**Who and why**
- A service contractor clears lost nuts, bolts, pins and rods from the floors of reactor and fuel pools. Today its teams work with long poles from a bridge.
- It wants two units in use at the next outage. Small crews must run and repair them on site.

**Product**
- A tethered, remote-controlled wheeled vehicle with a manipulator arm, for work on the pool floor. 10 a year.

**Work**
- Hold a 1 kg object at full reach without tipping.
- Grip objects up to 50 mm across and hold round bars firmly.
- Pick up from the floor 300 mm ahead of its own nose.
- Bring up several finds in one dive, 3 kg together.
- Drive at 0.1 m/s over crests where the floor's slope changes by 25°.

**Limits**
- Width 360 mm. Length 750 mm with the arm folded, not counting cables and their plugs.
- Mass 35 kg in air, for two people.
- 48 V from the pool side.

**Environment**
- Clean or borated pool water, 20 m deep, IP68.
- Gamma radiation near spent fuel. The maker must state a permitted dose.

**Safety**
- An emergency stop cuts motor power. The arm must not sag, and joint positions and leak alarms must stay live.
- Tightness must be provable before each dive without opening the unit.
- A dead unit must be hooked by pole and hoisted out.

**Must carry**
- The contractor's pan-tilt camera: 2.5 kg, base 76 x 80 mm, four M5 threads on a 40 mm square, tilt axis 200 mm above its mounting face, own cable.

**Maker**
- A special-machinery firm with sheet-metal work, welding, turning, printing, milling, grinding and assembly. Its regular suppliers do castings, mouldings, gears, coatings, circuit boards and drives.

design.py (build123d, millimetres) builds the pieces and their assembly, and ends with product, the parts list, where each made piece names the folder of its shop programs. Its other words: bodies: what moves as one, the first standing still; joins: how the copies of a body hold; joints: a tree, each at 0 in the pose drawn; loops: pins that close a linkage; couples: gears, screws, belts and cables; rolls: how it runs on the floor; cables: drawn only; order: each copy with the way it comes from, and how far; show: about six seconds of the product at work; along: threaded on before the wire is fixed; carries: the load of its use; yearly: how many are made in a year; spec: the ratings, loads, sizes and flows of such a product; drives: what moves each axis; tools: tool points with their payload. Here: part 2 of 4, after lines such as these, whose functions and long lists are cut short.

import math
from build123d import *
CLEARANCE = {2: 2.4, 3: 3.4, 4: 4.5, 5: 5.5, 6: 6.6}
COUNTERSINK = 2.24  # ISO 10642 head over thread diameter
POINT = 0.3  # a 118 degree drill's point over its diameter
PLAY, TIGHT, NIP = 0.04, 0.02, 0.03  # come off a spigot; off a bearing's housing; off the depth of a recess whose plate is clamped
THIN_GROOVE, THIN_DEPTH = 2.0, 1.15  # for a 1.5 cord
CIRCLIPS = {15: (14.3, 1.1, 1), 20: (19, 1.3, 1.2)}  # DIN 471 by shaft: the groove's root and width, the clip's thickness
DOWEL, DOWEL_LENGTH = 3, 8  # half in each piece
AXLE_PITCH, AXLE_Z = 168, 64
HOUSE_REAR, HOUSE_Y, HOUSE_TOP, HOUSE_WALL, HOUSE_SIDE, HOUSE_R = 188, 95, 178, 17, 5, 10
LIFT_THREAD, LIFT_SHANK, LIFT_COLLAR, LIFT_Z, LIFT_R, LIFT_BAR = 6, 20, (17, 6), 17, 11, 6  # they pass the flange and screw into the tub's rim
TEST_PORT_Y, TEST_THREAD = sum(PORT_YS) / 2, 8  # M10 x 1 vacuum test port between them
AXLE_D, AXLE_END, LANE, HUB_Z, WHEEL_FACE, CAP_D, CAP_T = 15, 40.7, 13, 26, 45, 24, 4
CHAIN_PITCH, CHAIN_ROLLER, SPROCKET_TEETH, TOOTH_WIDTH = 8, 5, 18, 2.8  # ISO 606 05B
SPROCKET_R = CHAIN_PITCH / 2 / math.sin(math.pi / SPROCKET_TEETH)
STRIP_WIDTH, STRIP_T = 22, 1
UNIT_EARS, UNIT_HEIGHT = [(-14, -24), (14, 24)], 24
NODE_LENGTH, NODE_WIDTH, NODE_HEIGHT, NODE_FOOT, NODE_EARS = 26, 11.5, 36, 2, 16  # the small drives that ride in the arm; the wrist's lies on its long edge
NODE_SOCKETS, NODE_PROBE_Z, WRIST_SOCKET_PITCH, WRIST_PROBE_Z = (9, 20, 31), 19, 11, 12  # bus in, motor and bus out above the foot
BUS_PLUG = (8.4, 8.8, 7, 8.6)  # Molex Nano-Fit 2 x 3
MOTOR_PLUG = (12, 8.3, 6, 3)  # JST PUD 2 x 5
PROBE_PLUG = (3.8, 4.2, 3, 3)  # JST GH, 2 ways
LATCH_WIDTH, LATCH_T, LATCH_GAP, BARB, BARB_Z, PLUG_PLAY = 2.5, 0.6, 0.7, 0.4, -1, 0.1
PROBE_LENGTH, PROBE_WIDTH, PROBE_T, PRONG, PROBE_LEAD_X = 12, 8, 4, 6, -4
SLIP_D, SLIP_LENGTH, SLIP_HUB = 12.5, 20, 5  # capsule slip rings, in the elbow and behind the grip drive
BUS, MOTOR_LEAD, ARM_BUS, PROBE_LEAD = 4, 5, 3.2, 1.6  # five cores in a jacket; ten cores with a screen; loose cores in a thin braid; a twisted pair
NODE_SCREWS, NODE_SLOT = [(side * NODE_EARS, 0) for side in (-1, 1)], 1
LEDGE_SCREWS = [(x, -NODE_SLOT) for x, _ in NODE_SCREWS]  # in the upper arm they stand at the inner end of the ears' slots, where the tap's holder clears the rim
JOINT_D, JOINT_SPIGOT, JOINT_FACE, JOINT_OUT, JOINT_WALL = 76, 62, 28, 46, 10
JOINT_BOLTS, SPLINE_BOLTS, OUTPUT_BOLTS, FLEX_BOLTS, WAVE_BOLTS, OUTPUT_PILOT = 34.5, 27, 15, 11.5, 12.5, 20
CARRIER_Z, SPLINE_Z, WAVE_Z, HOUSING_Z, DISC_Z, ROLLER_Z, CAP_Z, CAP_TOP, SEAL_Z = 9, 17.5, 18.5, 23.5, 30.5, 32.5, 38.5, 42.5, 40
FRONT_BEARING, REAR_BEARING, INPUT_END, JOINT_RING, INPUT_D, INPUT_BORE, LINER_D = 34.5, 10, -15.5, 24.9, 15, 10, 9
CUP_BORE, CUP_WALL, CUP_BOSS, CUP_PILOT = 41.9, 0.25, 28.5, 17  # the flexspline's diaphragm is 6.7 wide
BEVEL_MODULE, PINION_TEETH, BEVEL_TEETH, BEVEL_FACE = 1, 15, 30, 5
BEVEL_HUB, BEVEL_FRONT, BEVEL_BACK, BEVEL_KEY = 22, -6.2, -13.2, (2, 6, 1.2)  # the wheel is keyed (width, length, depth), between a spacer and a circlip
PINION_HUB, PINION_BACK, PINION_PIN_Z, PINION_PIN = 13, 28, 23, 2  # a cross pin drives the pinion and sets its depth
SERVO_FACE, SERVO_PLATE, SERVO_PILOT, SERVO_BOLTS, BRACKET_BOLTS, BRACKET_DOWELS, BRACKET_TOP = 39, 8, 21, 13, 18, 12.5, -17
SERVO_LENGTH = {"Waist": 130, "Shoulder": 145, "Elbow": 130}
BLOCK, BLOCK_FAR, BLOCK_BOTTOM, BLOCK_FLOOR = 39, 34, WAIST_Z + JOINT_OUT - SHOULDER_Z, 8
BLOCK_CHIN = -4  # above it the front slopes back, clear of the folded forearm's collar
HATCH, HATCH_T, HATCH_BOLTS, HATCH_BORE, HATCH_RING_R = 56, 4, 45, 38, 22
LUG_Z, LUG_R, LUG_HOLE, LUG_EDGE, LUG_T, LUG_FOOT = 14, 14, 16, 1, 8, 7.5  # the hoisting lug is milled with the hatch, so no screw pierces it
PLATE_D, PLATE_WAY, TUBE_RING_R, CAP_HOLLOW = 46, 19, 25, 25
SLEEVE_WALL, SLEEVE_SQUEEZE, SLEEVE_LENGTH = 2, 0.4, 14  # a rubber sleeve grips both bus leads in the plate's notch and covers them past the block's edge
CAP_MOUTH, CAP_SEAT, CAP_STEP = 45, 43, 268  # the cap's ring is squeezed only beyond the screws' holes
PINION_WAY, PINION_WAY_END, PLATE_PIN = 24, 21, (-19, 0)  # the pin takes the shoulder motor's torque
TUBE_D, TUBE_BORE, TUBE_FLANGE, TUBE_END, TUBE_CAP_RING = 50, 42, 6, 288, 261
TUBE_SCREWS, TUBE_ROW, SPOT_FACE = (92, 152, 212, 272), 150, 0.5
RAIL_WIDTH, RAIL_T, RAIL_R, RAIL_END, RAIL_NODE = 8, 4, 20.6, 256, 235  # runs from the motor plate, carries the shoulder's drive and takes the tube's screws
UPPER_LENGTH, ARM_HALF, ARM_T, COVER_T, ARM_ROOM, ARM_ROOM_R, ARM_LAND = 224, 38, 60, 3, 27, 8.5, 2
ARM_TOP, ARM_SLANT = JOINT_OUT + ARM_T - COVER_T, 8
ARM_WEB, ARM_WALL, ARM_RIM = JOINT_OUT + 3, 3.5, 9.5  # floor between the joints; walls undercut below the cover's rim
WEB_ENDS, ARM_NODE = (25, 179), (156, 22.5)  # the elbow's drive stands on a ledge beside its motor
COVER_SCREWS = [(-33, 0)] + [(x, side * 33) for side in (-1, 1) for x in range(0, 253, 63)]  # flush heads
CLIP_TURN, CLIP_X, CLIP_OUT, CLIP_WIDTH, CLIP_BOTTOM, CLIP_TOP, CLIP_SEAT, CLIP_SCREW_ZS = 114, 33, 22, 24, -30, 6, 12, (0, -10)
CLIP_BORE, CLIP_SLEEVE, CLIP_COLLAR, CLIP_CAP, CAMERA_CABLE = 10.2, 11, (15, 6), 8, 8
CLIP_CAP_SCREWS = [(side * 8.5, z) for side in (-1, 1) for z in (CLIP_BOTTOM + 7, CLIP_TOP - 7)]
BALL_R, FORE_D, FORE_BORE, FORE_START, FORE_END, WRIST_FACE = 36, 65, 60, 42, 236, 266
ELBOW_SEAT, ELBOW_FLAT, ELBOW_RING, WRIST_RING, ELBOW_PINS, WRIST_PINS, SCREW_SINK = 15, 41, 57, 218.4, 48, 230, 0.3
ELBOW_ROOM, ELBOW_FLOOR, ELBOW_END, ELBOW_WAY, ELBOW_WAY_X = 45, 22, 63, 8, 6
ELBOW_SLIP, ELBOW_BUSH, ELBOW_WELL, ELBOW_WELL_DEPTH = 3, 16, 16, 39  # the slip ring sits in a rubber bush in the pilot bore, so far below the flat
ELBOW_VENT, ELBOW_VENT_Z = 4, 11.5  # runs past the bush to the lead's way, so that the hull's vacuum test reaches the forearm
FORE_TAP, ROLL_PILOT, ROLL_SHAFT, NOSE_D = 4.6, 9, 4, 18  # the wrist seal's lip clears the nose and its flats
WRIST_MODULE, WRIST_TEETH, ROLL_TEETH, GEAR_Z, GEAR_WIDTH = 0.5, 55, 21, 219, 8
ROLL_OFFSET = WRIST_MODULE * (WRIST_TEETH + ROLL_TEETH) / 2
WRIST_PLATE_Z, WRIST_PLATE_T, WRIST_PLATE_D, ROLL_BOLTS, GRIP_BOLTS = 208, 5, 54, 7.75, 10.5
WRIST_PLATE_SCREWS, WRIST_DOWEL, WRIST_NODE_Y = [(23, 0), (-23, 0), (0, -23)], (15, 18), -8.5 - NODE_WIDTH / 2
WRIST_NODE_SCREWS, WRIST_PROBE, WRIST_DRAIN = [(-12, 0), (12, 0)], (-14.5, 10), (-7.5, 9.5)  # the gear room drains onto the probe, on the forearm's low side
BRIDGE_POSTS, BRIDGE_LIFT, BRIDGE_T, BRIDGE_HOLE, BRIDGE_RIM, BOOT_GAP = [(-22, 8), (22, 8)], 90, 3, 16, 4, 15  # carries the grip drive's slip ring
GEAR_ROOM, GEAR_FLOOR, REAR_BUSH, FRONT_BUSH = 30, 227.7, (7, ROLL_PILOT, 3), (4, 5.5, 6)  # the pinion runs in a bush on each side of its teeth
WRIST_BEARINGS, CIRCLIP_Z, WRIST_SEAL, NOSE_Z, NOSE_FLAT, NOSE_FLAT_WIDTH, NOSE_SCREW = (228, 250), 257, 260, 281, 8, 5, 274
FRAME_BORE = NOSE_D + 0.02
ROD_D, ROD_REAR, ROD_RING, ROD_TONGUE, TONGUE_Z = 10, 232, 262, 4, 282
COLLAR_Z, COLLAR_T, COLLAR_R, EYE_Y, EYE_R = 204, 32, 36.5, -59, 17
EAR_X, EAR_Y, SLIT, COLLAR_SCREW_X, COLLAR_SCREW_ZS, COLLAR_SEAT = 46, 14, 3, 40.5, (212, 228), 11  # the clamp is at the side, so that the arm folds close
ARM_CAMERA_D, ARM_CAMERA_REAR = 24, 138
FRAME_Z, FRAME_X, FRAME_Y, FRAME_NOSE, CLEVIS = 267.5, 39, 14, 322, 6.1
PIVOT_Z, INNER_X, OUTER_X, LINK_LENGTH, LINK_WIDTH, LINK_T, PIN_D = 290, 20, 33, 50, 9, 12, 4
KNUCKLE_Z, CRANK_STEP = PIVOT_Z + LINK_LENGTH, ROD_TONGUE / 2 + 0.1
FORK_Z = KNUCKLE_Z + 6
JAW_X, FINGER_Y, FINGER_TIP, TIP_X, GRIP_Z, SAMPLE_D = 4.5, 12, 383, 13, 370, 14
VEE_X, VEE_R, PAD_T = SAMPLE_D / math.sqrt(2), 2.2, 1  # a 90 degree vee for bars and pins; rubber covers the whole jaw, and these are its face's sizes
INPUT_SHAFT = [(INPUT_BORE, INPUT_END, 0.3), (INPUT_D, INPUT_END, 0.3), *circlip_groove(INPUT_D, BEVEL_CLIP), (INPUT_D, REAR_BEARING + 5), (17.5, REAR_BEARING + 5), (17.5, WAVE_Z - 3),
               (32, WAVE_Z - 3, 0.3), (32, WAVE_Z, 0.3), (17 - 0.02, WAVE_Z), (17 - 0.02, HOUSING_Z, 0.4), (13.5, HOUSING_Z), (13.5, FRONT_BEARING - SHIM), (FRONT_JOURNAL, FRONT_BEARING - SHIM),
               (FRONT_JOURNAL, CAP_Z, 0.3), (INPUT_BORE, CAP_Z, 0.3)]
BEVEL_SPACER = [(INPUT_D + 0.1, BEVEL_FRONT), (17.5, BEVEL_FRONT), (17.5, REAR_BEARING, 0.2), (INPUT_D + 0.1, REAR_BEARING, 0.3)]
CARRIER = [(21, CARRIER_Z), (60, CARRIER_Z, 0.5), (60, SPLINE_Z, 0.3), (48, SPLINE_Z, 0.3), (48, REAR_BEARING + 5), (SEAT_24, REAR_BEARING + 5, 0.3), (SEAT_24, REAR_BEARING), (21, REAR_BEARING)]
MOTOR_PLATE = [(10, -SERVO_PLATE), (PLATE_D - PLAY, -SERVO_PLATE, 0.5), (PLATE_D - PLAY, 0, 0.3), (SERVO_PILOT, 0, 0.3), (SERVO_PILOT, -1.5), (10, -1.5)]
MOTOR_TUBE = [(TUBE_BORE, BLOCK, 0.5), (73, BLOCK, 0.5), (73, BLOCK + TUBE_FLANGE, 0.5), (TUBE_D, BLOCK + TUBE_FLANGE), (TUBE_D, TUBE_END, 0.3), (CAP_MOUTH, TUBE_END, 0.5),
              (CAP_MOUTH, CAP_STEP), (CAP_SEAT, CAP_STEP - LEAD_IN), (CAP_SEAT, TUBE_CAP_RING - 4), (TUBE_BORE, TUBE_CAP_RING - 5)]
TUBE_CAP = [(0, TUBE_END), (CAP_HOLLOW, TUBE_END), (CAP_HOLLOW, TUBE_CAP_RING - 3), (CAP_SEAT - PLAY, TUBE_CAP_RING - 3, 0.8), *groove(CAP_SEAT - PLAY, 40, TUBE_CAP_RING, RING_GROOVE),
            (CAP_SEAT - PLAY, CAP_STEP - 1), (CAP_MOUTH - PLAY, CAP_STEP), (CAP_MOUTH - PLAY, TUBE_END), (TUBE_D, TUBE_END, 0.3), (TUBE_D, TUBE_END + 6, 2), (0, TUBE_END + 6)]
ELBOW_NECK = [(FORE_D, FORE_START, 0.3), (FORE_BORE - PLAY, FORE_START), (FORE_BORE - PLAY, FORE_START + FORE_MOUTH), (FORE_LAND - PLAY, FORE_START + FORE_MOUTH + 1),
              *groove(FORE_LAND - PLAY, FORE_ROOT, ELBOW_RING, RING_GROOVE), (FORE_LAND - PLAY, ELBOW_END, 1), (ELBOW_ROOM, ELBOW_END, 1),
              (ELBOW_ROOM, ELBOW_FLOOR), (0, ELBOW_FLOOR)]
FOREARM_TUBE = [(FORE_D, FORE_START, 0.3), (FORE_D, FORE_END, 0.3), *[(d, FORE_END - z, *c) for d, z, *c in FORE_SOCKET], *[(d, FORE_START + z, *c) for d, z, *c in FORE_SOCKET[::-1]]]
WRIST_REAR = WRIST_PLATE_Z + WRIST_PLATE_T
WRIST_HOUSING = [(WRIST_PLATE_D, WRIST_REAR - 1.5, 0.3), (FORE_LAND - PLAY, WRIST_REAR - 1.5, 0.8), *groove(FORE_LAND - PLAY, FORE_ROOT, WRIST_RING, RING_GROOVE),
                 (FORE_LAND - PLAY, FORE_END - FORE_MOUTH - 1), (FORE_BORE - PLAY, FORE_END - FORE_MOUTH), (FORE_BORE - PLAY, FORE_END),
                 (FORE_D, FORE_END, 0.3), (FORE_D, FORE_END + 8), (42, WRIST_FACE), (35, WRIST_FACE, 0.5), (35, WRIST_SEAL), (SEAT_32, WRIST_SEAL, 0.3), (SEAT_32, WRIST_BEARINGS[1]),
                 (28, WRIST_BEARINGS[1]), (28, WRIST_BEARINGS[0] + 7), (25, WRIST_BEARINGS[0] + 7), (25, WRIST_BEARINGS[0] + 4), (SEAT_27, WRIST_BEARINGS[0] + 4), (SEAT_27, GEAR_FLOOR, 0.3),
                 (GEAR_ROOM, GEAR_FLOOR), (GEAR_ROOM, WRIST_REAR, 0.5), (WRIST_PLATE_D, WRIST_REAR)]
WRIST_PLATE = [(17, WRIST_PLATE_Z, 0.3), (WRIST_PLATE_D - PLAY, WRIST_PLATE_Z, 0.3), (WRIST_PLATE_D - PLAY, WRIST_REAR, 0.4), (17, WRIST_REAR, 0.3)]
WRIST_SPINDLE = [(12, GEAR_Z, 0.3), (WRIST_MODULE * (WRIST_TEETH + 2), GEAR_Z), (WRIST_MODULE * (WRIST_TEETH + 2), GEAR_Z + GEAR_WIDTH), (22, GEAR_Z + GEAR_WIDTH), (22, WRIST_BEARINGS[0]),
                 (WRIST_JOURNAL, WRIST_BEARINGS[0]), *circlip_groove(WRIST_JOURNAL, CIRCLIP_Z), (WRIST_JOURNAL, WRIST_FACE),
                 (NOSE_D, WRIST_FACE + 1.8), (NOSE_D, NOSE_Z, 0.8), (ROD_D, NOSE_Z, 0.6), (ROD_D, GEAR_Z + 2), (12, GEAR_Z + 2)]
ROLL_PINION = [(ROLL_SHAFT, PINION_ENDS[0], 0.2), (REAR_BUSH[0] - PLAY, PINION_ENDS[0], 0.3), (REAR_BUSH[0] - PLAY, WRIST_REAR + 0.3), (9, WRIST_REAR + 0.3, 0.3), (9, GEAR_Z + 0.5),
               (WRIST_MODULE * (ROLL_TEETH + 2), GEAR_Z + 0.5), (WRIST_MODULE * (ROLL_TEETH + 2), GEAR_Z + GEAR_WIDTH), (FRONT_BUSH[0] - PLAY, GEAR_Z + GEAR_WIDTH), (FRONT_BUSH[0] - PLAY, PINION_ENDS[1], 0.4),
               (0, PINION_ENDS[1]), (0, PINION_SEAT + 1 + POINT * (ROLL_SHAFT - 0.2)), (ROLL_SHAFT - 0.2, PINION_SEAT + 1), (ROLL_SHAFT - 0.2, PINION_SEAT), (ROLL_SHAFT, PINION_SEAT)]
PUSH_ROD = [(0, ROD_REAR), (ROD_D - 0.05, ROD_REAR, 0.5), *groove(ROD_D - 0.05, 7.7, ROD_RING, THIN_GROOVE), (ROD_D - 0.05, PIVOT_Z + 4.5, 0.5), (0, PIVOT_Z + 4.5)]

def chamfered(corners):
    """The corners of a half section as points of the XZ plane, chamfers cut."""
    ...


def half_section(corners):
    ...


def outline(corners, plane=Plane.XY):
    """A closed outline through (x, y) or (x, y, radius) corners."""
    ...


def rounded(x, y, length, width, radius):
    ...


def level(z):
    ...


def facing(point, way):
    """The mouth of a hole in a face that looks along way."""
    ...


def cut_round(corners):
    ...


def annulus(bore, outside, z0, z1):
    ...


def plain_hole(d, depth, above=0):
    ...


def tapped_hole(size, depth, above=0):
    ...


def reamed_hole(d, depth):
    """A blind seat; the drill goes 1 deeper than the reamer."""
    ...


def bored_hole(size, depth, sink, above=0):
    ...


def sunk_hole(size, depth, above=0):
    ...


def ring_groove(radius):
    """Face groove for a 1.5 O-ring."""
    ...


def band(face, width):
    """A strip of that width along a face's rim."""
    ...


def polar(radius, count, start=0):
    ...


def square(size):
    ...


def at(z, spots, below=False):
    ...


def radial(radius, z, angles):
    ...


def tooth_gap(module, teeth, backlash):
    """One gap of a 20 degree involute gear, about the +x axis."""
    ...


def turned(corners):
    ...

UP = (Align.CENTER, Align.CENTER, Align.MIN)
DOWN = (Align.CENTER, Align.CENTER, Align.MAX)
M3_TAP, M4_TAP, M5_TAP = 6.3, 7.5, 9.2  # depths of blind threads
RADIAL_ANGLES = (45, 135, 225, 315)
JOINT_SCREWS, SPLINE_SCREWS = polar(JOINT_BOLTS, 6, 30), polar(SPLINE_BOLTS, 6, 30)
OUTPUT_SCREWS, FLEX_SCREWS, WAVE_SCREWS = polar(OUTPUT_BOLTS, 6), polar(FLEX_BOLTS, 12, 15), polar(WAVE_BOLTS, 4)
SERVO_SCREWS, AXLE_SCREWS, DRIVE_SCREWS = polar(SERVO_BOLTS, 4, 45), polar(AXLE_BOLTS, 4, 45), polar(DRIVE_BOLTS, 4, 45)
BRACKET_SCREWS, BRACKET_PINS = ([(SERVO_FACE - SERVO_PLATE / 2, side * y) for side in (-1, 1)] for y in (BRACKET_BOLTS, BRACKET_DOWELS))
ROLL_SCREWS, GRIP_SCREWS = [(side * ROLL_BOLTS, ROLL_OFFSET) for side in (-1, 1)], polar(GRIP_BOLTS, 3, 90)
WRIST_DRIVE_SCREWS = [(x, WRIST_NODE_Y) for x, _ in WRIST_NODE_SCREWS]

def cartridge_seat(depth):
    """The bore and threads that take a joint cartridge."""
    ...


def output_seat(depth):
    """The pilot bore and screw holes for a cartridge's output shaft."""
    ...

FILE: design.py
def make_input_shaft():
    with BuildPart() as shaft:
        revolve(half_section(INPUT_SHAFT), Axis.Z)
        with Locations(at(WAVE_Z, WAVE_SCREWS)):
            plain_hole(3, 3)
        with BuildSketch(Plane.XZ.offset(-INPUT_D / 2)):
            with Locations((0, (BEVEL_FRONT + BEVEL_BACK) / 2)):
                SlotOverall(BEVEL_KEY[1], BEVEL_KEY[0], rotation=90)
        extrude(amount=BEVEL_KEY[2], mode=Mode.SUBTRACT)
    return shaft.part


def make_bevel_spacer():
    return turned(BEVEL_SPACER)


def make_bearing_carrier():
    with BuildPart() as carrier:
        revolve(half_section(CARRIER), Axis.Z)
        with Locations(at(SPLINE_Z, SPLINE_SCREWS)):
            plain_hole(CLEARANCE[3], SPLINE_Z - CARRIER_Z)
    return carrier.part


def make_servo_bracket():
    floor = JOINT_FACE - JOINT_WALL
    with BuildPart() as bracket:
        with Locations((SERVO_FACE - SERVO_PLATE / 2, 0, floor)):
            Box(SERVO_PLATE, 2 * BRACKET_BOLTS + 8, floor - BRACKET_TOP, align=DOWN)
        with Locations(facing((SERVO_FACE, 0, 0), (1, 0, 0))):
            cut_round([(0, 0), (SERVO_PILOT, 0), (SERVO_PILOT, -1.5), (10, -1.5), (10, -SERVO_PLATE), (0, -SERVO_PLATE)])
        with Locations(facing((SERVO_FACE - SERVO_PLATE, 0, 0), (-1, 0, 0))), Locations(SERVO_SCREWS):
            sunk_hole(3, SERVO_PLATE)
        with Locations(at(floor, BRACKET_SCREWS)):
            plain_hole(CLEARANCE[3], floor - BRACKET_TOP)
        with Locations(at(floor, BRACKET_PINS)):
            reamed_hole(DOWEL + TIGHT, DOWEL_LENGTH / 2 + 0.5)
    return bracket.part


# ---------------------------------------------------------------- turret and upper arm


def pinion_way():
    """As wide as the plate's recess: where the recess meets the shoulder's bore, its floor is 1.5 thick or more."""
    with BuildSketch() as sketch:
        Rectangle(2 * PLATE_D, PINION_WAY)
        with Locations(Rot(0, 0, 90)):
            Circle(PLATE_D / 2, mode=Mode.INTERSECT)
        fillet(sketch.vertices(), 4.2)
    return Plane.YZ.offset(PINION_WAY_END) * sketch.face()


def make_shoulder_block():
    with BuildPart() as block:
        view = [(-BLOCK, BLOCK_BOTTOM, 4), (BLOCK, BLOCK_BOTTOM, 4), (BLOCK, BLOCK, 4), (-HATCH / 2, BLOCK), (-BLOCK, BLOCK_CHIN, 8)]
        extrude(outline(view, Plane.XZ.offset(JOINT_FACE)), JOINT_FACE + BLOCK_FAR, dir=(0, 1, 0))
        with Locations(facing((0, -JOINT_FACE, 0), (0, -1, 0))):
            cartridge_seat(JOINT_FACE + BLOCK_FAR - 6)
        with Locations((0, 0, BLOCK)):
            plain_hole(HATCH_BORE, BLOCK - BLOCK_BOTTOM - BLOCK_FLOOR)
            ring_groove(HATCH_RING_R)
            with Locations(square(HATCH_BOLTS)):
                tapped_hole(3, 6.8)
        with Locations(facing((0, 0, BLOCK_BOTTOM), (0, 0, -1))):
            output_seat(BLOCK_FLOOR)
        with Locations(facing((BLOCK, 0, 0), (1, 0, 0))):
            plain_hole(PLATE_D, SERVO_PLATE - NIP)
            ring_groove(TUBE_RING_R)
            with Locations(square(HATCH_BOLTS)):
                tapped_hole(3, 6.8)
        extrude(pinion_way(), BLOCK - PINION_WAY_END, mode=Mode.SUBTRACT)
        with Locations(Rot(0, 90, 0) * Pos(*PLATE_PIN, BLOCK - SERVO_PLATE)):
            plain_hole(DOWEL - TIGHT, 10, above=1)
    return block.part


def lug_view(bottom=0, half_length=HATCH / 2):
    """The hatch from the side."""
    with BuildSketch() as sketch:
        half = [(half_length, bottom), (half_length, HATCH_T), (LUG_R, HATCH_T, LUG_FOOT), (LUG_R, LUG_Z)]
        add(outline(half + [(-c[0], *c[1:]) for c in half[::-1]]))
        with Locations((0, LUG_Z)):
            Circle(LUG_R)
    return Plane.XZ * sketch.face()


def make_hatch():
    with BuildPart() as hatch:
        extrude(rounded(0, 0, HATCH, HATCH, 4), HATCH_T)
        extrude(lug_view(), LUG_T / 2, both=True)
        with Locations(facing((0, LUG_T / 2, LUG_Z), (0, 1, 0))):
            cut_round([(0, 0), (LUG_HOLE + 2 * LUG_EDGE, 0), (LUG_HOLE, -LUG_EDGE), (LUG_HOLE, LUG_EDGE - LUG_T), (LUG_HOLE + 2 * LUG_EDGE, -LUG_T), (0, -LUG_T)])
        with Locations(at(HATCH_T, square(HATCH_BOLTS))):
            sunk_hole(3, HATCH_T)
    return hatch.part


RAIL_SCREW = polar(RAIL_R - RAIL_T / 2, 1, TUBE_ROW)


def plate_notch():
    """Open at the rim, so that the leads are laid in with their plugs on."""
    grip, length = ARM_BUS / 2 + SLEEVE_WALL - SLEEVE_SQUEEZE, 17
    return rounded(0, PLATE_WAY - grip + length / 2, ARM_BUS + 2 * grip, length, grip)


def make_motor_plate():
    with BuildPart() as plate:
        revolve(half_section(MOTOR_PLATE), Axis.Z)
        extrude(plate_notch(), -SERVO_PLATE, mode=Mode.SUBTRACT)
        with Locations(at(-SERVO_PLATE, SERVO_SCREWS, below=True)):
            sunk_hole(3, SERVO_PLATE)
        with Locations(at(-SERVO_PLATE, RAIL_SCREW, below=True)):
            bored_hole(2, SERVO_PLATE, 2.2)
        with Locations(PLATE_PIN):
            plain_hole(DOWEL + 0.1, SERVO_PLATE)
    return plate.part


TUBE_ROW_SCREWS = [place for z in TUBE_SCREWS for place in radial(TUBE_D / 2 - SPOT_FACE, z, [0])] + radial(TUBE_D / 2 - SPOT_FACE, TUBE_SCREWS[-1], [180])


def make_motor_tube():
    """Tube, cap and rail have the row of screws on +x."""
    with BuildPart() as tube:
        revolve(half_section(MOTOR_TUBE), Axis.Z)
        with Locations(Rot(0, 0, -TUBE_ROW)):
            Box(HATCH, HATCH, TUBE_END, align=UP, mode=Mode.INTERSECT)
            with Locations(at(BLOCK + TUBE_FLANGE, square(HATCH_BOLTS))):
                plain_hole(CLEARANCE[3], TUBE_FLANGE)
        with Locations(TUBE_ROW_SCREWS):  # flat seats for the sealing screws' rings
            bored_hole(3, 5, 0, above=1)
    return tube.part


def make_tube_cap():
    with BuildPart() as cap:
        revolve(half_section(TUBE_CAP), Axis.Z)
        with Locations(radial(CAP_MOUTH / 2, TUBE_SCREWS[-1], [0, 180])):
            tapped_hole(3, 7)
    return cap.part


def make_harness_rail():
    with BuildPart() as rail:
        half = [(RAIL_WIDTH / 2, SERVO_FACE), (RAIL_WIDTH / 2, RAIL_END - 4), (RAIL_WIDTH / 2 - 2, RAIL_END)]  # its tip leads the tube on
        extrude(outline(half + [(-y, z) for y, z in half[::-1]], Plane.YZ.offset(RAIL_R - RAIL_T)), RAIL_T)
        for size, zs in ((3, TUBE_SCREWS[:3]), (2, [RAIL_NODE + x for x, _ in NODE_SCREWS])):
            with Locations([place for z in zs for place in radial(RAIL_R, z, [0])]):
                plain_hole(size, RAIL_T)
        with Locations(at(SERVO_FACE, [(RAIL_R - RAIL_T / 2, 0)], below=True)):
            tapped_hole(2, 5)
    return rail.part


def arm_outline(half, corner, slant=0, length=UPPER_LENGTH):
    """Round about the shoulder, cut off straight beyond the elbow."""
    end, skew = length + half, half * math.tan(math.radians(slant))
    with BuildSketch() as sketch:
        Circle(half)
        add(outline([(0, -half), (end - skew, -half, corner), (end + skew, half, corner), (0, half)]))
    return sketch.face()


def arm_cord():
    return arm_outline(ARM_ROOM + ARM_LAND, ARM_ROOM_R + ARM_LAND)


def arm_undercut():
    half = ARM_HALF - ARM_WALL
    return arm_outline(half, 18.5, length=UPPER_LENGTH + ARM_ROOM + 2 - half)


def arm_web():
    """The hollow in the floor, less the ledge for the elbow's drive."""
    (near, far), ledge_x, ledge_y = WEB_ENDS, ARM_NODE[0] - NODE_EARS - 5, ARM_NODE[1] - NODE_WIDTH / 2
    return outline([(near, -ARM_ROOM, ARM_ROOM_R), (far, -ARM_ROOM, ARM_ROOM_R), (far, ledge_y, ARM_ROOM_R), (ledge_x, ledge_y, 1), (ledge_x, ARM_ROOM, ARM_ROOM_R), (near, ARM_ROOM, ARM_ROOM_R)])


CLIP_ON_COVER = Rot(0, 0, -CLIP_TURN) * Location((CLIP_X, 0, 0), (-90, 0, 0))
CLIP_SCREWS = [tuple((CLIP_ON_COVER * Pos(0, 0, z)).position)[:2] for z in CLIP_SCREW_ZS]


def make_upper_arm():
    floor = JOINT_OUT + JOINT_WALL
    with BuildPart() as arm:
        extrude(level(JOINT_OUT) * arm_outline(ARM_HALF, 2, ARM_SLANT), ARM_TOP - JOINT_OUT)
        extrude(level(floor) * arm_outline(ARM_ROOM, ARM_ROOM_R), ARM_TOP - floor, mode=Mode.SUBTRACT)
        extrude(level(floor) * arm_undercut(), ARM_TOP - ARM_RIM - floor, mode=Mode.SUBTRACT)
        extrude(level(ARM_WEB) * arm_web(), floor - ARM_WEB, mode=Mode.SUBTRACT)
        extrude(level(ARM_TOP - THIN_DEPTH) * band(arm_cord(), THIN_GROOVE), THIN_DEPTH, dir=(0, 0, 1), mode=Mode.SUBTRACT)
        with Locations(at(ARM_TOP, COVER_SCREWS + CLIP_SCREWS)):
            tapped_hole(3, M3_TAP)
        with Locations(facing((0, 0, JOINT_OUT), (0, 0, -1))):
            output_seat(JOINT_WALL)
        with Locations(facing((UPPER_LENGTH, 0, JOINT_OUT), (0, 0, -1))):
            cartridge_seat(JOINT_FACE - 5)
        with Locations([(UPPER_LENGTH - x, y, floor) for x, y in BRACKET_SCREWS]):
            tapped_hole(3, M3_TAP)
        with Locations([(UPPER_LENGTH - x, y, floor) for x, y in BRACKET_PINS]):
            reamed_hole(DOWEL - TIGHT, DOWEL_LENGTH / 2)
        with Locations((*ARM_NODE, floor)), Locations(LEDGE_SCREWS):
            tapped_hole(2, 4.8)
    return arm.part


def make_arm_cover():
    with BuildPart() as cover:
        extrude(arm_outline(ARM_HALF, 2, ARM_SLANT), COVER_T)
        with Locations(at(COVER_T, COVER_SCREWS)):
            sunk_hole(3, COVER_T)
        with Locations(at(COVER_T, CLIP_SCREWS)):
            plain_hole(CLEARANCE[3], COVER_T)
    return cover.part


def clip_half(back):
    """From the cable's axis to that y, with half of the bore."""
    with BuildSketch() as sketch:
        half = [(CLIP_WIDTH / 2, -CLIP_OUT), (CLIP_WIDTH / 2, back, 1)]
        add(outline(half + [(-c[0], *c[1:]) for c in half[::-1]]))
        with Locations((0, -CLIP_OUT)):
            Circle(CLIP_BORE / 2, mode=Mode.SUBTRACT)
    return level(CLIP_BOTTOM) * sketch.face()


CLIP_CAP_SEATS = [facing((x, -CLIP_OUT - CLIP_CAP, z), (0, -1, 0)) for x, z in CLIP_CAP_SCREWS]


def make_clip_cap():
    with BuildPart() as cap:
        extrude(clip_half(-CLIP_OUT - CLIP_CAP), CLIP_TOP - CLIP_BOTTOM)
        with Locations(CLIP_CAP_SEATS):
            plain_hole(CLEARANCE[3], CLIP_CAP)
    return cap.part


def make_cable_clip():
    with BuildPart() as clip:
        extrude(clip_half(0), CLIP_TOP - CLIP_BOTTOM)
        with Locations([facing((x, -CLIP_OUT, z), (0, -1, 0)) for x, z in CLIP_CAP_SCREWS]):
            tapped_hole(3, 8.8)
        with Locations([facing((0, -CLIP_SEAT, z), (0, -1, 0)) for z in CLIP_SCREW_ZS]):
            bored_hole(3, CLIP_SEAT, 0, above=CLIP_OUT - CLIP_SEAT)
    return clip.part


# ---------------------------------------------------------------- forearm and wrist


def elbow_section():
    neck = math.sqrt(BALL_R ** 2 - (FORE_D / 2) ** 2)
    points = chamfered([(FORE_D, neck), *ELBOW_NECK, (0, -BALL_R)])
    return Face(Wire([*Wire.make_polygon(points, close=False).edges(), Edge.make_three_point_arc(points[-1], (BALL_R, 0, 0), points[0])]))


ELBOW_SCREWS = [facing((ELBOW_SEAT, y, z), (1, 0, 0)) for z, y in polar(OUTPUT_BOLTS, 6, 30)]


def make_elbow_housing():
    with BuildPart() as elbow:
        revolve(elbow_section(), Axis.Z)
        with Locations((-JOINT_FACE, 0, 0)):  # flat toward the upper arm
            Box(20, 2 * BALL_R + 10, 2 * ELBOW_FLAT, align=(Align.MAX, Align.CENTER, Align.CENTER), mode=Mode.SUBTRACT)
        with Locations(facing((-JOINT_FACE, 0, 0), (-1, 0, 0))):
            cut_round([(0, 0), (OUTPUT_PILOT + 1, 0), (OUTPUT_PILOT, -0.5), (OUTPUT_PILOT, -ELBOW_SLIP - ELBOW_BUSH), (ELBOW_WELL, -ELBOW_SLIP - ELBOW_BUSH),
                       (ELBOW_WELL, -ELBOW_WELL_DEPTH), (0, -ELBOW_WELL_DEPTH)])
        with Locations((ELBOW_WAY_X, 0, ELBOW_FLOOR)):
            cut_round([(0, 0), (ELBOW_WAY + 1, 0), (ELBOW_WAY, -0.5), (ELBOW_WAY, -ELBOW_FLOOR), (0, -ELBOW_FLOOR)])
        with Locations(facing((-JOINT_FACE, 0, ELBOW_VENT_Z), (-1, 0, 0))):
            plain_hole(ELBOW_VENT, JOINT_FACE + ELBOW_WAY_X)
        with Locations(ELBOW_SCREWS):
            bored_hole(4, ELBOW_SEAT + JOINT_FACE, 0, above=BALL_R)
        with Locations(radial(FORE_BORE / 2, ELBOW_PINS, RADIAL_ANGLES)):
            tapped_hole(3, FORE_TAP)
    return elbow.part


FOREARM_SCREWS = [place for z in (ELBOW_PINS, WRIST_PINS) for place in radial(FORE_D / 2 - SCREW_SINK, z, RADIAL_ANGLES)]


def make_forearm_tube():
    with BuildPart() as tube:
        revolve(half_section(FOREARM_TUBE), Axis.Z)
        with Locations(FOREARM_SCREWS):
            sunk_hole(3, 4, above=1)
    return tube.part

def make_wrist_housing():
    with BuildPart() as housing:
        revolve(half_section(WRIST_HOUSING), Axis.Z)
        with Locations(at(WRIST_REAR, [(0, ROLL_OFFSET)], below=True)):
            plain_hole(14, GEAR_FLOOR - WRIST_REAR)
        with Locations(at(GEAR_FLOOR, [(0, ROLL_OFFSET)], below=True)):
            reamed_hole(*FRONT_BUSH[1:])
        with Locations(at(WRIST_REAR, [WRIST_DOWEL], below=True)):
            reamed_hole(DOWEL - TIGHT, DOWEL_LENGTH / 2)
        with Locations(at(WRIST_REAR, WRIST_PLATE_SCREWS, below=True)):
            tapped_hole(3, M3_TAP)
        with Locations(radial(FORE_BORE / 2, WRIST_PINS, RADIAL_ANGLES)):
            tapped_hole(3, FORE_TAP)
        with Locations(at(WRIST_REAR, polar(21, 8, 157.5)[:6], below=True)):  # lightening
            cut_round([(0, 0), (9, 0), (9, -33), (0, -33 - POINT * 9)])
    return housing.part


def make_wrist_plate():
    with BuildPart() as plate:
        revolve(half_section(WRIST_PLATE), Axis.Z)
        for spots, d in (([(0, ROLL_OFFSET)], ROLL_PILOT), (WRIST_PLATE_SCREWS, CLEARANCE[3]), ([WRIST_DOWEL], DOWEL + TIGHT), (BRIDGE_POSTS, 3), ([WRIST_DRAIN], 2.5)):
            with Locations(at(WRIST_REAR, spots)):
                plain_hole(d, WRIST_PLATE_T)
        with Locations(at(WRIST_REAR, ROLL_SCREWS + WRIST_DRIVE_SCREWS)):
            bored_hole(2, WRIST_PLATE_T, 2.2)
    return plate.part


def make_slip_ring_bridge():
    (x, y), rim = BRIDGE_POSTS[1], BRIDGE_RIM
    with BuildPart() as bridge:
        half = [(BRIDGE_HOLE / 2, -BRIDGE_HOLE / 2 - rim, 8), (x + rim, y - rim, rim), (x + rim, y + rim, rim)]
        extrude(outline(half + [(-c[0], *c[1:]) for c in half[::-1]]), BRIDGE_T)
        for spots, d in (([(0, 0)], BRIDGE_HOLE), (BRIDGE_POSTS, CLEARANCE[3])):
            with Locations(at(BRIDGE_T, spots)):
                plain_hole(d, BRIDGE_T)
    return bridge.part


WRIST_BACKLASH, ROLL_SET_SCREW = 0.04, facing((4.5, 0, GEAR_Z - 2.2), (1, 0, 0))


def make_wrist_spindle():
    with BuildPart() as spindle:
        revolve(half_section(WRIST_SPINDLE), Axis.Z)
        with BuildSketch(level(GEAR_Z)):
            with PolarLocations(0, WRIST_TEETH, 180 / WRIST_TEETH):
                Polygon(*tooth_gap(WRIST_MODULE, WRIST_TEETH, WRIST_BACKLASH), align=None)
        extrude(amount=GEAR_WIDTH, mode=Mode.SUBTRACT)
        with Locations([(0, side * (NOSE_FLAT + 1), NOSE_SCREW) for side in (-1, 1)]):
            Box(12, 2, NOSE_FLAT_WIDTH, mode=Mode.SUBTRACT)
        with Locations(at(GEAR_Z, GRIP_SCREWS, below=True)):
            tapped_hole(2, 4.2)
    return spindle.part


def make_roll_pinion():
    with BuildPart() as pinion:
        revolve(half_section(ROLL_PINION), Axis.Z)
        with BuildSketch(level(GEAR_Z)):
            with PolarLocations(0, ROLL_TEETH, 180 / ROLL_TEETH):
                Polygon(*tooth_gap(WRIST_MODULE, ROLL_TEETH, WRIST_BACKLASH), align=None)
        extrude(amount=GEAR_WIDTH, mode=Mode.SUBTRACT)
        with Locations(ROLL_SET_SCREW):
            plain_hole(3, 4)
    return pinion.part


def make_push_rod():
    with BuildPart() as rod:
        revolve(half_section(PUSH_ROD), Axis.Z)
        with Locations([(0, side * (ROD_TONGUE + ROD_D) / 2, TONGUE_Z) for side in (-1, 1)]):
            Box(ROD_D, ROD_D, 15, align=UP, mode=Mode.SUBTRACT)
        with Locations(facing((0, ROD_TONGUE / 2, PIVOT_Z), (0, 1, 0))):
            plain_hole(PIN_D - 0.02, ROD_TONGUE)
        with Locations(facing((0, 0, ROD_REAR), (0, 0, -1))):
            tapped_hole(6, 24.5)
    return rod.part


def collar_outline():
    lean = math.asin((COLLAR_R - EYE_R) / -EYE_Y)
    ring, eye = (COLLAR_R * math.cos(lean), -COLLAR_R * math.sin(lean)), (EYE_R * math.cos(lean), EYE_Y - EYE_R * math.sin(lean))
    with BuildSketch() as sketch:
        Circle(COLLAR_R)
        with Locations((0, EYE_Y)):
            Circle(EYE_R)
        Polygon(eye, ring, (-ring[0], ring[1]), (-eye[0], eye[1]), align=None)
        Rectangle(EAR_X, 2 * EAR_Y, align=(Align.MIN, Align.CENTER))
        for x, radius in ((COLLAR_R, 4.2), (EAR_X, 2)):
            fillet([sketch.vertices().sort_by_distance((x, side * EAR_Y, 0))[0] for side in (-1, 1)], radius)
    return sketch.face()


def make_camera_collar():
    with BuildPart() as collar:
        with BuildSketch(level(COLLAR_Z)):
            add(collar_outline())
            Circle(FORE_D / 2 + 0.02, mode=Mode.SUBTRACT)
            Rectangle(EAR_X, SLIT, align=(Align.MIN, Align.CENTER), mode=Mode.SUBTRACT)
            with Locations((0, EYE_Y)):
                Circle(ARM_CAMERA_D / 2 + 0.02, mode=Mode.SUBTRACT)
            with Locations([(side * 15, -42) for side in (-1, 1)]):  # lightening
                Circle(6, mode=Mode.SUBTRACT)
        extrude(amount=COLLAR_T)
        with Locations([facing((COLLAR_SCREW_X, COLLAR_SEAT, z), (0, 1, 0)) for z in COLLAR_SCREW_ZS]):
            bored_hole(4, COLLAR_SEAT, 0, above=10)
        with Locations([facing((COLLAR_SCREW_X, -EAR_Y, z), (0, -1, 0)) for z in COLLAR_SCREW_ZS]):
            plain_hole(4, EAR_Y)
        with Locations(facing((0, EYE_Y - EYE_R, COLLAR_Z + COLLAR_T / 2), (0, -1, 0))):
            plain_hole(4, 7)
    return collar.part


# ---------------------------------------------------------------- gripper
PIVOTS = [side * x for side in (1, -1) for x in (INNER_X, OUTER_X)]


def make_gripper_frame():
    with BuildPart() as frame:
        half = [(17, FRAME_Z), (FRAME_X, FRAME_Z + 8, 3), (FRAME_X, PIVOT_Z + 6, 5), (13, PIVOT_Z + 6, 3.2), (13, FRAME_NOSE, 3)]
        extrude(outline(half + [(-c[0], *c[1:]) for c in half[::-1]], Plane.XZ), FRAME_Y, both=True)
        with Locations((0, 0, NOSE_Z)):
            Box(2 * FRAME_X, 2 * CLEVIS, FRAME_NOSE - NOSE_Z, align=UP, mode=Mode.SUBTRACT)
        with Locations(facing((0, 0, FRAME_Z), (0, 0, -1))):
            cut_round([(0, 0), (FRAME_BORE + 1, 0), (FRAME_BORE, -0.5), (FRAME_BORE, FRAME_Z - NOSE_Z), (0, FRAME_Z - NOSE_Z)])
        with Locations([facing((x, FRAME_Y, PIVOT_Z), (0, 1, 0)) for x in PIVOTS]):
            plain_hole(PIN_D - 0.02, 2 * FRAME_Y)
        with Locations(facing((0, FRAME_Y, PIVOT_Z), (0, 1, 0))):  # way in for the rod's pin
            plain_hole(CLEARANCE[4], 2 * FRAME_Y)
        with Locations(facing((0, FRAME_Y, NOSE_SCREW), (0, 1, 0))):
            plain_hole(4, 2 * FRAME_Y)
    return frame.part


def make_finger_link():
    with BuildPart() as link:
        with BuildSketch(Plane.XZ):
            with Locations((0, LINK_LENGTH / 2)):
                SlotCenterToCenter(LINK_LENGTH, LINK_WIDTH, rotation=90)
            with Locations((0, 0), (0, LINK_LENGTH)):
                Circle(PIN_D / 2 + 0.015, mode=Mode.SUBTRACT)
        extrude(amount=LINK_T / 2, both=True)
    return link.part


def make_bell_crank():
    with BuildPart() as crank:
        with BuildSketch(Plane.XZ):
            with Locations((0, LINK_LENGTH / 2)):
                SlotCenterToCenter(LINK_LENGTH, LINK_WIDTH, rotation=90)
        extrude(amount=LINK_T / 2, both=True)
        with BuildSketch(Plane.XZ.offset(-LINK_T / 2)):
            arm = LINK_WIDTH / 2
            add(outline([(0, -arm), (0, arm + 6), (-arm, arm + 6), (-arm, arm, 3.2), (-INNER_X - 8, arm, 4), (-INNER_X - 8, -arm, 4)]))
            with Locations((-INNER_X - 1.5, 0)):
                SlotCenterToCenter(4, PIN_D + 0.06, mode=Mode.SUBTRACT)
        extrude(amount=LINK_T / 2 - CRANK_STEP)
        with Locations([facing((0, LINK_T / 2, z), (0, 1, 0)) for z in (0, LINK_LENGTH)]):
            plain_hole(PIN_D + 0.03, LINK_T)
    return crank.part


def jaw_face(behind=0):
    """From the jaw's tip to its fork, so far behind the rubber's face: (x, z)."""
    x, deep = JAW_X + behind, VEE_X + behind * math.sqrt(2)
    return [(x, FINGER_TIP), (x, GRIP_Z + deep - x), (deep, GRIP_Z, VEE_R + behind), (x, GRIP_Z - deep + x), (x, FORK_Z)]


def make_finger():
    with BuildPart() as finger:
        view = [(TIP_X, KNUCKLE_Z - 5, 3), (OUTER_X + 5, KNUCKLE_Z - 5, 4.5), (OUTER_X + 5, KNUCKLE_Z + 10, 4), (TIP_X + 5, KNUCKLE_Z + 14, 5), (TIP_X, FINGER_TIP, 2),
                *jaw_face(PAD_T)]
        extrude(outline(view, Plane.XZ), FINGER_Y, both=True)
        with Locations((0, 0, FORK_Z)):
            Box(100, 2 * CLEVIS, 20, align=DOWN, mode=Mode.SUBTRACT)

        with Locations([facing((x, FINGER_Y, KNUCKLE_Z), (0, 1, 0)) for x in (INNER_X, OUTER_X)]):
            plain_hole(PIN_D - 0.02, 2 * FINGER_Y)
    return finger.part


# ---------------------------------------------------------------- bought: screws, seals and bearings
HEADS = {2: (3.8, 1.5), 3: (5.5, 2.5), 4: (7, 3), 5: (8.5, 4)}  # ISO 4762: head, key


def socket(z, key, depth):
    with BuildSketch(level(z)) as hexagon:
        RegularPolygon(key / 2, 6, major_radius=False)
    extrude(hexagon.sketch, -depth, mode=Mode.SUBTRACT)


def make_screw(size, length, head="cap"):
    d, key = HEADS[size]
    top = {"cap": [(size, 0), (d, 0), (d, size, 0.08 * size), (0, size)], "button": [(size, 0), (1.9 * size, 0), (1.9 * size, 0.3), (1.6 * size, 0.3 * size), (0.9 * size, 0.55 * size), (0, 0.55 * size)],
           "sunk": [(size, (size - COUNTERSINK * size) / 2), (COUNTERSINK * size, 0), (0, 0)], "set": [(size, 0), (0, 0)]}[head]
    with BuildPart() as screw:
        revolve(half_section([(0, -length), (size, -length, 0.12 * size), *top]), Axis.Z)
        socket(top[-1][1], {"cap": key, "set": size / 2}.get(head, {3: 2, 4: 2.5, 5: 3}.get(size)), 0.44 * size)
    return screw.part


def make_ring(bore, outside, width, edge=0.3):
    return turned([(bore, 0, edge), (outside, 0, edge), (outside, width, edge), (bore, width, edge)])


def make_bearing(bore, outside, width, split=0.32):
    """Inner and outer ring."""
    between = bore + split * (outside - bore)
    return turned([(bore, 0, 0.3), (between, 0), (between, width), (bore, width, 0.3)]), turned([(between + 0.4, 0), (outside, 0, 0.3), (outside, width, 0.3), (between + 0.4, width)])


def make_rotary_seal(bore, outside, width):
    """Drawn free: the lip is smaller than the shaft and the rim larger than the bore. Its spring groove opens toward the water."""
    lip, rim = bore - 0.1 * (outside - bore), outside + 0.25
    return turned([(bore + 0.6, 0), (rim, 0, 0.4), (rim, width), (outside - 3, width), (outside - 3, 2), (bore + 3.4, 2), (bore + 3.4, width - 0.5), (bore + 0.6, width - 0.5),
                   (lip, width - 1.4), (lip, width - 1.8), (bore + 0.6, 1.6)])


def make_grommet(bore, hole, sheet):
    return turned([(bore, -3, 0.5), (hole - 1, -3), (hole + 1.6, 0), (hole, 0), (hole, sheet), (hole + 4, sheet), (hole + 4, sheet + 2, 0.8), (bore, sheet + 2, 0.5)])


def make_clip_sleeve():
    """Drawn free; its slit closes as it is squeezed."""
    d, top = CLIP_COLLAR[0], CLIP_TOP + CLIP_COLLAR[1]
    with BuildPart() as sleeve:
        revolve(half_section([(CAMERA_CABLE, CLIP_BOTTOM), (CLIP_SLEEVE, CLIP_BOTTOM, 0.5), (CLIP_SLEEVE, CLIP_TOP), (d, CLIP_TOP), (d, top, 1.5), (CAMERA_CABLE, top)]), Axis.Z)
        with Locations((0, 0, top)):
            Box(2.5, d, top - CLIP_BOTTOM, align=(Align.CENTER, Align.MIN, Align.MAX), mode=Mode.SUBTRACT)
    return sleeve.part


def make_lead_sleeve():
    """A round sleeve, drawn as it lies over two leads."""
    with BuildPart() as sleeve:
        with BuildSketch():
            SlotCenterToCenter(ARM_BUS, ARM_BUS + 2 * SLEEVE_WALL)
            SlotCenterToCenter(ARM_BUS, ARM_BUS, mode=Mode.SUBTRACT)
            Rectangle(0.3, ARM_BUS + SLEEVE_WALL, align=(Align.CENTER, Align.MAX), mode=Mode.SUBTRACT)
        extrude(amount=-SLEEVE_LENGTH)
    return sleeve.part


def make_lifting_eye():
    collar, high = LIFT_COLLAR
    with BuildPart() as eye:
        revolve(half_section([(0, -LIFT_SHANK), (LIFT_THREAD, -LIFT_SHANK, 0.6), (LIFT_THREAD, 0), (collar, 0), (collar, high / 2), (collar - 5, high + 1), (0, high + 1)]), Axis.Z)
        with Locations(Location((0, 0, LIFT_Z), (90, 0, 0))):
            Torus(LIFT_R, LIFT_BAR / 2)
    return eye.part


def make_wear_strip():
    with BuildPart() as strip:
        Box(2 * AXLE_PITCH, STRIP_WIDTH, STRIP_T, align=UP)
    return strip.part


def make_jaw_pad():
    """A flat strip, drawn as it lies in the jaw."""
    with BuildPart() as pad:
        extrude(outline([*jaw_face(), *jaw_face(PAD_T)[::-1]], Plane.XZ), FINGER_Y, both=True)
    return pad.part


def make_lost_nut():
    with BuildPart() as nut:
        with BuildSketch():
            RegularPolygon(15, 6, major_radius=False)
            Circle(10, mode=Mode.SUBTRACT)
        extrude(amount=18)
    return nut.part


def make_lost_bolt():
    with BuildPart() as bolt:
        with BuildSketch():
            RegularPolygon(8, 6, major_radius=False)
        extrude(amount=6.4)
        with Locations((0, 0, 6.4)):
            Cylinder(5, 16, align=UP)
    return bolt.part


def make_o_ring(bore, cord):
    with BuildPart() as ring:
        Torus((bore + cord) / 2, cord / 2)
    return ring.part


def make_cord(face, cord):
    path = face.outer_wire()
    with BuildPart() as ring:
        with BuildSketch(Plane(path @ 0, z_dir=path % 0)):
            Circle(cord / 2)
        sweep(path=path)
    return ring.part


def make_pin(d, length):
    return turned([(0, 0), (d, 0, 0.1 * d), (d, length, 0.1 * d), (0, length)])


def make_key(shaft, width, length, depth):
    with BuildPart() as key:
        with BuildSketch(Plane.XZ.offset(depth - shaft / 2)):
            SlotOverall(length, width, rotation=90)
        extrude(amount=-width)
    return key.part


def make_circlip(shaft):
    root, width, t = CIRCLIPS[shaft]
    with BuildPart() as clip:  # without its lugs
        revolve(half_section(annulus(root, 1.25 * root, (width - t) / 2, (width + t) / 2)), Axis.Z)
        Box(shaft, 2, 4, align=(Align.MIN, Align.CENTER, Align.CENTER), mode=Mode.SUBTRACT)
    return clip.part


def make_pillar(size, flats, length, stud, depth):
    with BuildPart() as pillar:
        with BuildSketch():
            RegularPolygon(flats / 2, 6, major_radius=False)
        extrude(amount=length)
        Cylinder(size / 2, stud, align=DOWN)
        with Locations((0, 0, length)):
            plain_hole(size, depth)
    return pillar.part


# ---------------------------------------------------------------- bought: chain drive, gears and motors


def make_sprocket(bore, key, keyway, set_screw=False):
    with BuildPart() as sprocket:
        revolve(half_section([(bore, -LANE, 0.3), (49.5, -LANE, 0.8), (49.5, TOOTH_WIDTH - LANE, 0.8), (28, TOOTH_WIDTH - LANE), (28, -1), (20, -1), (20, 0), (bore, 0, 0.3)]), Axis.Z)
        with BuildSketch(level(-LANE)):
            with PolarLocations(SPROCKET_R, SPROCKET_TEETH, 90):
                Circle(2.55)
                Polygon((-0.9, -2.38), (2.5, -3.7), (2.5, 3.7), (-0.9, 2.38), align=None)
        extrude(amount=TOOTH_WIDTH, mode=Mode.SUBTRACT)
        with Locations((0, keyway / 2, 0)):
            Box(key, keyway, LANE, align=DOWN, mode=Mode.SUBTRACT)
        if set_screw:
            with Locations(facing((0, 14, -5), (0, 1, 0))):
                plain_hole(4, 8)
    return sprocket.part


def make_chain(centres):
    # The side plates are two unbroken bands
    wrap = [(SPROCKET_R * math.sin(a), SPROCKET_R * math.cos(a)) for a in (2 * math.pi * k / SPROCKET_TEETH for k in range(SPROCKET_TEETH // 2))]
    half = [(x - centres / 2, SPROCKET_R) for x in range(0, centres, CHAIN_PITCH)] + [(centres / 2 + x, y) for x, y in wrap]
    with BuildPart() as chain:
        with BuildSketch(level(1.5), level(-3.7)):
            SlotCenterToCenter(centres, 2 * SPROCKET_R + 7)
            SlotCenterToCenter(centres, 2 * SPROCKET_R - 7, mode=Mode.SUBTRACT)
        extrude(amount=2.2)
        with Locations(half + [(-x, -y) for x, y in half]):
            Cylinder(CHAIN_ROLLER / 2, 8.4)
    return chain.part


def make_bevel(teeth, mate, bore, back, hub, key=0, pin=0):
    """Straight bevel gear; the apex of its pitch cone is the origin."""
    cone, reach = math.atan2(teeth, mate), BEVEL_MODULE * math.hypot(teeth, mate) / 2
    toe, virtual = 1 - BEVEL_FACE / reach, teeth / math.cos(cone)
    heel = lambda h, y=0: Vector(reach * math.sin(cone) + h * math.cos(cone), y, reach * math.cos(cone) - h * math.sin(cone))
    spot = lambda h, scale=1: (2 * heel(h).X * scale, heel(h).Z * scale)
    gap = [heel(x - BEVEL_MODULE * virtual / 2, y) for x, y in tooth_gap(BEVEL_MODULE, virtual, 0.12)]
    nose = spot(-1.5, toe)
    with BuildPart() as gear:
        revolve(half_section([(bore, nose[1]), nose, spot(1, toe), spot(1), spot(-2), (hub, spot(-2)[1]), (hub, back, 0.4), (bore, back, 0.3)]), Axis.Z)
        with PolarLocations(0, teeth, 180 / teeth * (teeth % 2)):
            add(Solid.make_loft([Wire.make_polygon([p * scale for p in gap]) for scale in (toe - 0.03, 1.03)], ruled=True), mode=Mode.SUBTRACT)
        if key:
            Box(key, bore / 2 + 1, back, align=(Align.CENTER, Align.MAX, Align.MIN), mode=Mode.SUBTRACT)
        if pin:
            with Locations(facing((hub / 2, 0, pin), (1, 0, 0))):
                plain_hole(PINION_PIN - TIGHT, hub)
    return gear.part


def make_circular_spline():
    with BuildPart() as spline:
        revolve(half_section([(42.8, SPLINE_Z - 1.5), (47.98, SPLINE_Z - 1.5, 0.3), (47.98, SPLINE_Z), (60, SPLINE_Z, 0.3), (60, HOUSING_Z, 0.3), (47.98, HOUSING_Z),
                              (47.98, HOUSING_Z + 1.5, 0.3), (42.8, HOUSING_Z + 1.5)]), Axis.Z)
        with Locations(at(HOUSING_Z, SPLINE_SCREWS)):
            plain_hole(CLEARANCE[3], HOUSING_Z - SPLINE_Z)
    return spline.part


def make_flexspline():
    wall, back = CUP_BORE + 2 * CUP_WALL, DISC_Z - 0.8
    with BuildPart() as cup:
        revolve(half_section([(CUP_BORE, SPLINE_Z), (42.7, SPLINE_Z), (42.7, HOUSING_Z), (wall, HOUSING_Z), (wall, back, 0.5), (CUP_BOSS, back), (CUP_BOSS, DISC_Z), (CUP_PILOT, DISC_Z, 0.3),
                              (CUP_PILOT, DISC_Z - 2), (CUP_BOSS, DISC_Z - 2), (CUP_BOSS, back - CUP_WALL), (CUP_BORE, back - CUP_WALL, 0.35)]), Axis.Z)
        with Locations(at(DISC_Z, FLEX_SCREWS)):
            plain_hole(CLEARANCE[3], 2)
    return cup.part


def make_wave_generator():
    with BuildPart() as wave:
        revolve(half_section([(17, WAVE_Z, 0.3), (CUP_BORE - 0.1, WAVE_Z, 0.3), (CUP_BORE - 0.1, HOUSING_Z, 0.3), (39, HOUSING_Z), (39, HOUSING_Z - 1), (34, HOUSING_Z - 1), (34, HOUSING_Z), (17, HOUSING_Z)]), Axis.Z)
        with Locations(at(HOUSING_Z, WAVE_SCREWS)):
            sunk_hole(3, HOUSING_Z - WAVE_Z)
    return wave.part


def can(stages):
    """Outline of a motor's case behind its face: (diameter, length) of gearhead, motor, brake and encoder."""
    corners, z = [], -sum(length for _, length in stages)
    corners.append((0, z))
    for d, length in stages[::-1]:
        corners += [(d - 1.2, z), (d, z + 0.6), (d, z + length - 0.6), (d - 1.2, z + length)][len(corners) > 1 and corners[-1][0] == d - 1.2:]
        z += length
    return corners


def make_gearmotor(stages, pilot, shaft, screws, size, depth):
    with BuildPart() as case:
        revolve(half_section([*can(stages), (pilot[0], 0), (*pilot, 0.3), (shaft + 0.1, pilot[1]), (shaft + 0.1, -8), (0, -8)]), Axis.Z)
        with Locations(screws):
            plain_hole(size, depth)
    return case.part


def make_motor_shaft(d, length, flat=0, key=0, pin=0):
    with BuildPart() as shaft:
        revolve(half_section([(0, -7.9), (d, -7.9), (d, length, 0.3), (0, length)]), Axis.Z)
        if flat:
            with Locations((flat + 1, 0, length)):
                Box(2, d, 8, align=DOWN, mode=Mode.SUBTRACT)
        if key:
            with Locations((0, d / 2 - 0.5, length - 1)):
                Box(key, key, 11, align=DOWN)
        if pin:
            with Locations(facing((d / 2, 0, pin), (1, 0, 0))):
                plain_hole(PINION_PIN, d)
    return shaft.part


def make_arm_servo(joint):
    gearhead, brake = {"Waist": (27, 22), "Shoulder": (37, 22), "Elbow": (27, 22)}[joint]
    stages = [(32, gearhead), (32, SERVO_LENGTH[joint] - gearhead - brake - 9), (32, brake), (30, 9)]
    return make_gearmotor(stages, (SERVO_PILOT - 0.02, 1.2), 6, SERVO_SCREWS, 3, 5.5)


WHEEL_MOTOR, ROLL_MOTOR, GRIP_MOTOR = [(42, 52), (35, 67), (30, 9)], [(19, 36), (19, 34), (18, 12)], [(16, 27), (16, 40), (15, 9)]


def make_grip_drive():
    with BuildPart() as drive:
        revolve(half_section([*can(GRIP_MOTOR), (25, 0), (25, 2.5), (11.98, 2.5), (11.98, 4), (4.1, 4), (4.1, -8), (0, -8)]), Axis.Z)
        with Locations(at(2.5, GRIP_SCREWS)):
            plain_hole(CLEARANCE[2], 2.5)
    return drive.part


def make_lead_screw():
    return turned([(0, -7.9), (4, -7.9), (4, 4.1), (6, 4.1), (6, 35.5, 0.6), (0, 35.5)])


# ---------------------------------------------------------------- bought: electrics and cameras


def make_power_unit(fins):
    with BuildPart() as unit:
        Box(40, 55, 3, align=UP)
        Box(40, 40, UNIT_HEIGHT - 6, align=UP)
        with Locations([(side * 10, 0, 0) for side in (-1, 1)]):
            Box(9, 30, UNIT_HEIGHT, align=UP)  # supply and motor sockets with their keyed plugs in
        if fins:
            with GridLocations(4, 1, 2, 1):
                Box(1.5, 40, UNIT_HEIGHT - 2, align=UP)
        with Locations(at(3, UNIT_EARS)):
            plain_hole(CLEARANCE[3], 3)
    return unit.part


def header(point, way):
    """A header with its row upright."""
    return facing(point, way) * Rot(0, 0, 90)


LINK_SOCKETS = [*((plug, header((-NODE_LENGTH / 2, 0, z), (-1, 0, 0))) for plug, z in zip((BUS_PLUG, MOTOR_PLUG, BUS_PLUG), NODE_SOCKETS)),
                (PROBE_PLUG, header((NODE_LENGTH / 2, 0, NODE_PROBE_Z), (1, 0, 0)))]
WRIST_SOCKETS = [*((plug, Pos(k * WRIST_SOCKET_PITCH, 0, NODE_LENGTH)) for plug, k in ((BUS_PLUG, 0), (MOTOR_PLUG, 1), (MOTOR_PLUG, -1))),
                 (PROBE_PLUG, header((WRIST_PROBE[0], -NODE_WIDTH / 2, WRIST_PROBE_Z), (0, -1, 0)))]


def cut_headers(sockets):
    """Each header's room, and the window in which the latch catches."""
    for (width, depth, inside, _), place in sockets:
        with Locations(place):
            with Locations((0, -BARB / 2, 0)):
                Box(width + PLUG_PLAY, depth - BARB + PLUG_PLAY, inside, align=DOWN, mode=Mode.SUBTRACT)
            with Locations((0, 0, BARB_Z)):
                Box(LATCH_WIDTH + 0.4, depth / 2 + 0.2, 1.4, align=(Align.CENTER, Align.MIN, Align.MAX), mode=Mode.SUBTRACT)


def make_link_drive():
    with BuildPart() as drive:
        Box(2 * NODE_EARS + 6, NODE_WIDTH, NODE_FOOT, align=UP)
        Box(NODE_LENGTH, NODE_WIDTH, NODE_HEIGHT, align=UP)
        with BuildSketch():
            with Locations([(x, -NODE_SLOT / 2) for x, _ in NODE_SCREWS]):
                SlotCenterToCenter(NODE_SLOT, CLEARANCE[2], rotation=90)
        extrude(amount=NODE_FOOT, mode=Mode.SUBTRACT)
        cut_headers(LINK_SOCKETS)
    return drive.part


def make_wrist_drive():
    with BuildPart() as drive:
        Box(NODE_HEIGHT, NODE_WIDTH, NODE_LENGTH, align=UP)
        with Locations(at(0, WRIST_NODE_SCREWS, below=True)):
            plain_hole(2, 4.5)
        cut_headers(WRIST_SOCKETS)
    return drive.part


def make_plug(width, depth, inside, proud):
    arm = depth / 2 - BARB
    wall = arm - LATCH_T - LATCH_GAP
    with BuildPart() as plug:  # without its contacts
        extrude(outline([(-depth / 2, -inside), (wall, -inside), (wall, proud), (-depth / 2, proud)], Plane.YZ), width / 2, both=True)
        latch = [(wall, -inside), (arm, -inside), (arm, BARB_Z - 1.2), (arm + BARB, BARB_Z - 0.2), (arm + BARB, BARB_Z), (arm, BARB_Z), (arm, proud),
                 (arm - LATCH_T, proud), (arm - LATCH_T, LATCH_T - inside), (wall, LATCH_T - inside)]
        extrude(outline(latch, Plane.YZ), LATCH_WIDTH / 2, both=True)
    return plug.part


def make_slip_ring():
    """Stator and rotor."""
    bore = SLIP_HUB + 0.1
    return (turned([(0, -SLIP_LENGTH), (SLIP_D, -SLIP_LENGTH, 0.5), (SLIP_D, 0, 0.5), (bore, 0), (bore, -8), (0, -8)]),
            turned([(0, -7.9), (SLIP_HUB, -7.9), (SLIP_HUB, SLIP_HUB, 0.3), (0, SLIP_HUB)]))


def make_coupling_boot():
    """Shrunk over the slip ring's hub, the soldered leads and the grip drive's encoder."""
    hub, cap = SLIP_HUB - PLAY, GRIP_MOTOR[-1][0] - PLAY
    bore = [(hub, 1), (hub, SLIP_HUB), (cap, BOOT_GAP), (cap, BOOT_GAP + 7)]
    return turned(bore + [(d + 1, z) for d, z in bore[::-1]])


def make_leak_probe():
    with BuildPart() as probe:
        Box(PROBE_LENGTH, PROBE_WIDTH, PROBE_T, align=UP)
        with Locations([((PROBE_LENGTH + PRONG) / 2, side * 2, 1) for side in (-1, 1)]):
            Box(PRONG, 1.5, 1)
    return probe.part


def make_tether_connector():
    return turned([(0, -HOUSE_WALL - 4), (12, -HOUSE_WALL - 4), (12, -14), (16, -14, 0.6), (16, 0), (22, 0), (22, 6), (19, 6), (19, 9), (22, 9), (22, 34, 1), (17, 36), (15, 62), (11, 80), (0, 80)])


def make_test_plug():
    with BuildPart() as plug:
        revolve(half_section([(0, -TEST_THREAD), (10, -TEST_THREAD, 0.6), (10, 0), (14, 0), (14, 3, 0.5), (0, 3)]), Axis.Z)
        socket(3, 5, 4)
    return plug.part


def make_arm_camera():
    front = COLLAR_Z + COLLAR_T
    return turned([(0, ARM_CAMERA_REAR + 22), (12, ARM_CAMERA_REAR + 22), (12, ARM_CAMERA_REAR + 14), (ARM_CAMERA_D, ARM_CAMERA_REAR + 14, 1), (ARM_CAMERA_D, front, 1), (18, front), (16, front - 2), (0, front - 2)])


def make_arm_camera_plug():
    z = ARM_CAMERA_REAR
    return turned([(0, z - 10), (10, z - 10), (13, z), (21, z, 1.5), (21, z + 14), (12, z + 14), (12, z + 21, 0.6), (0, z + 21)])
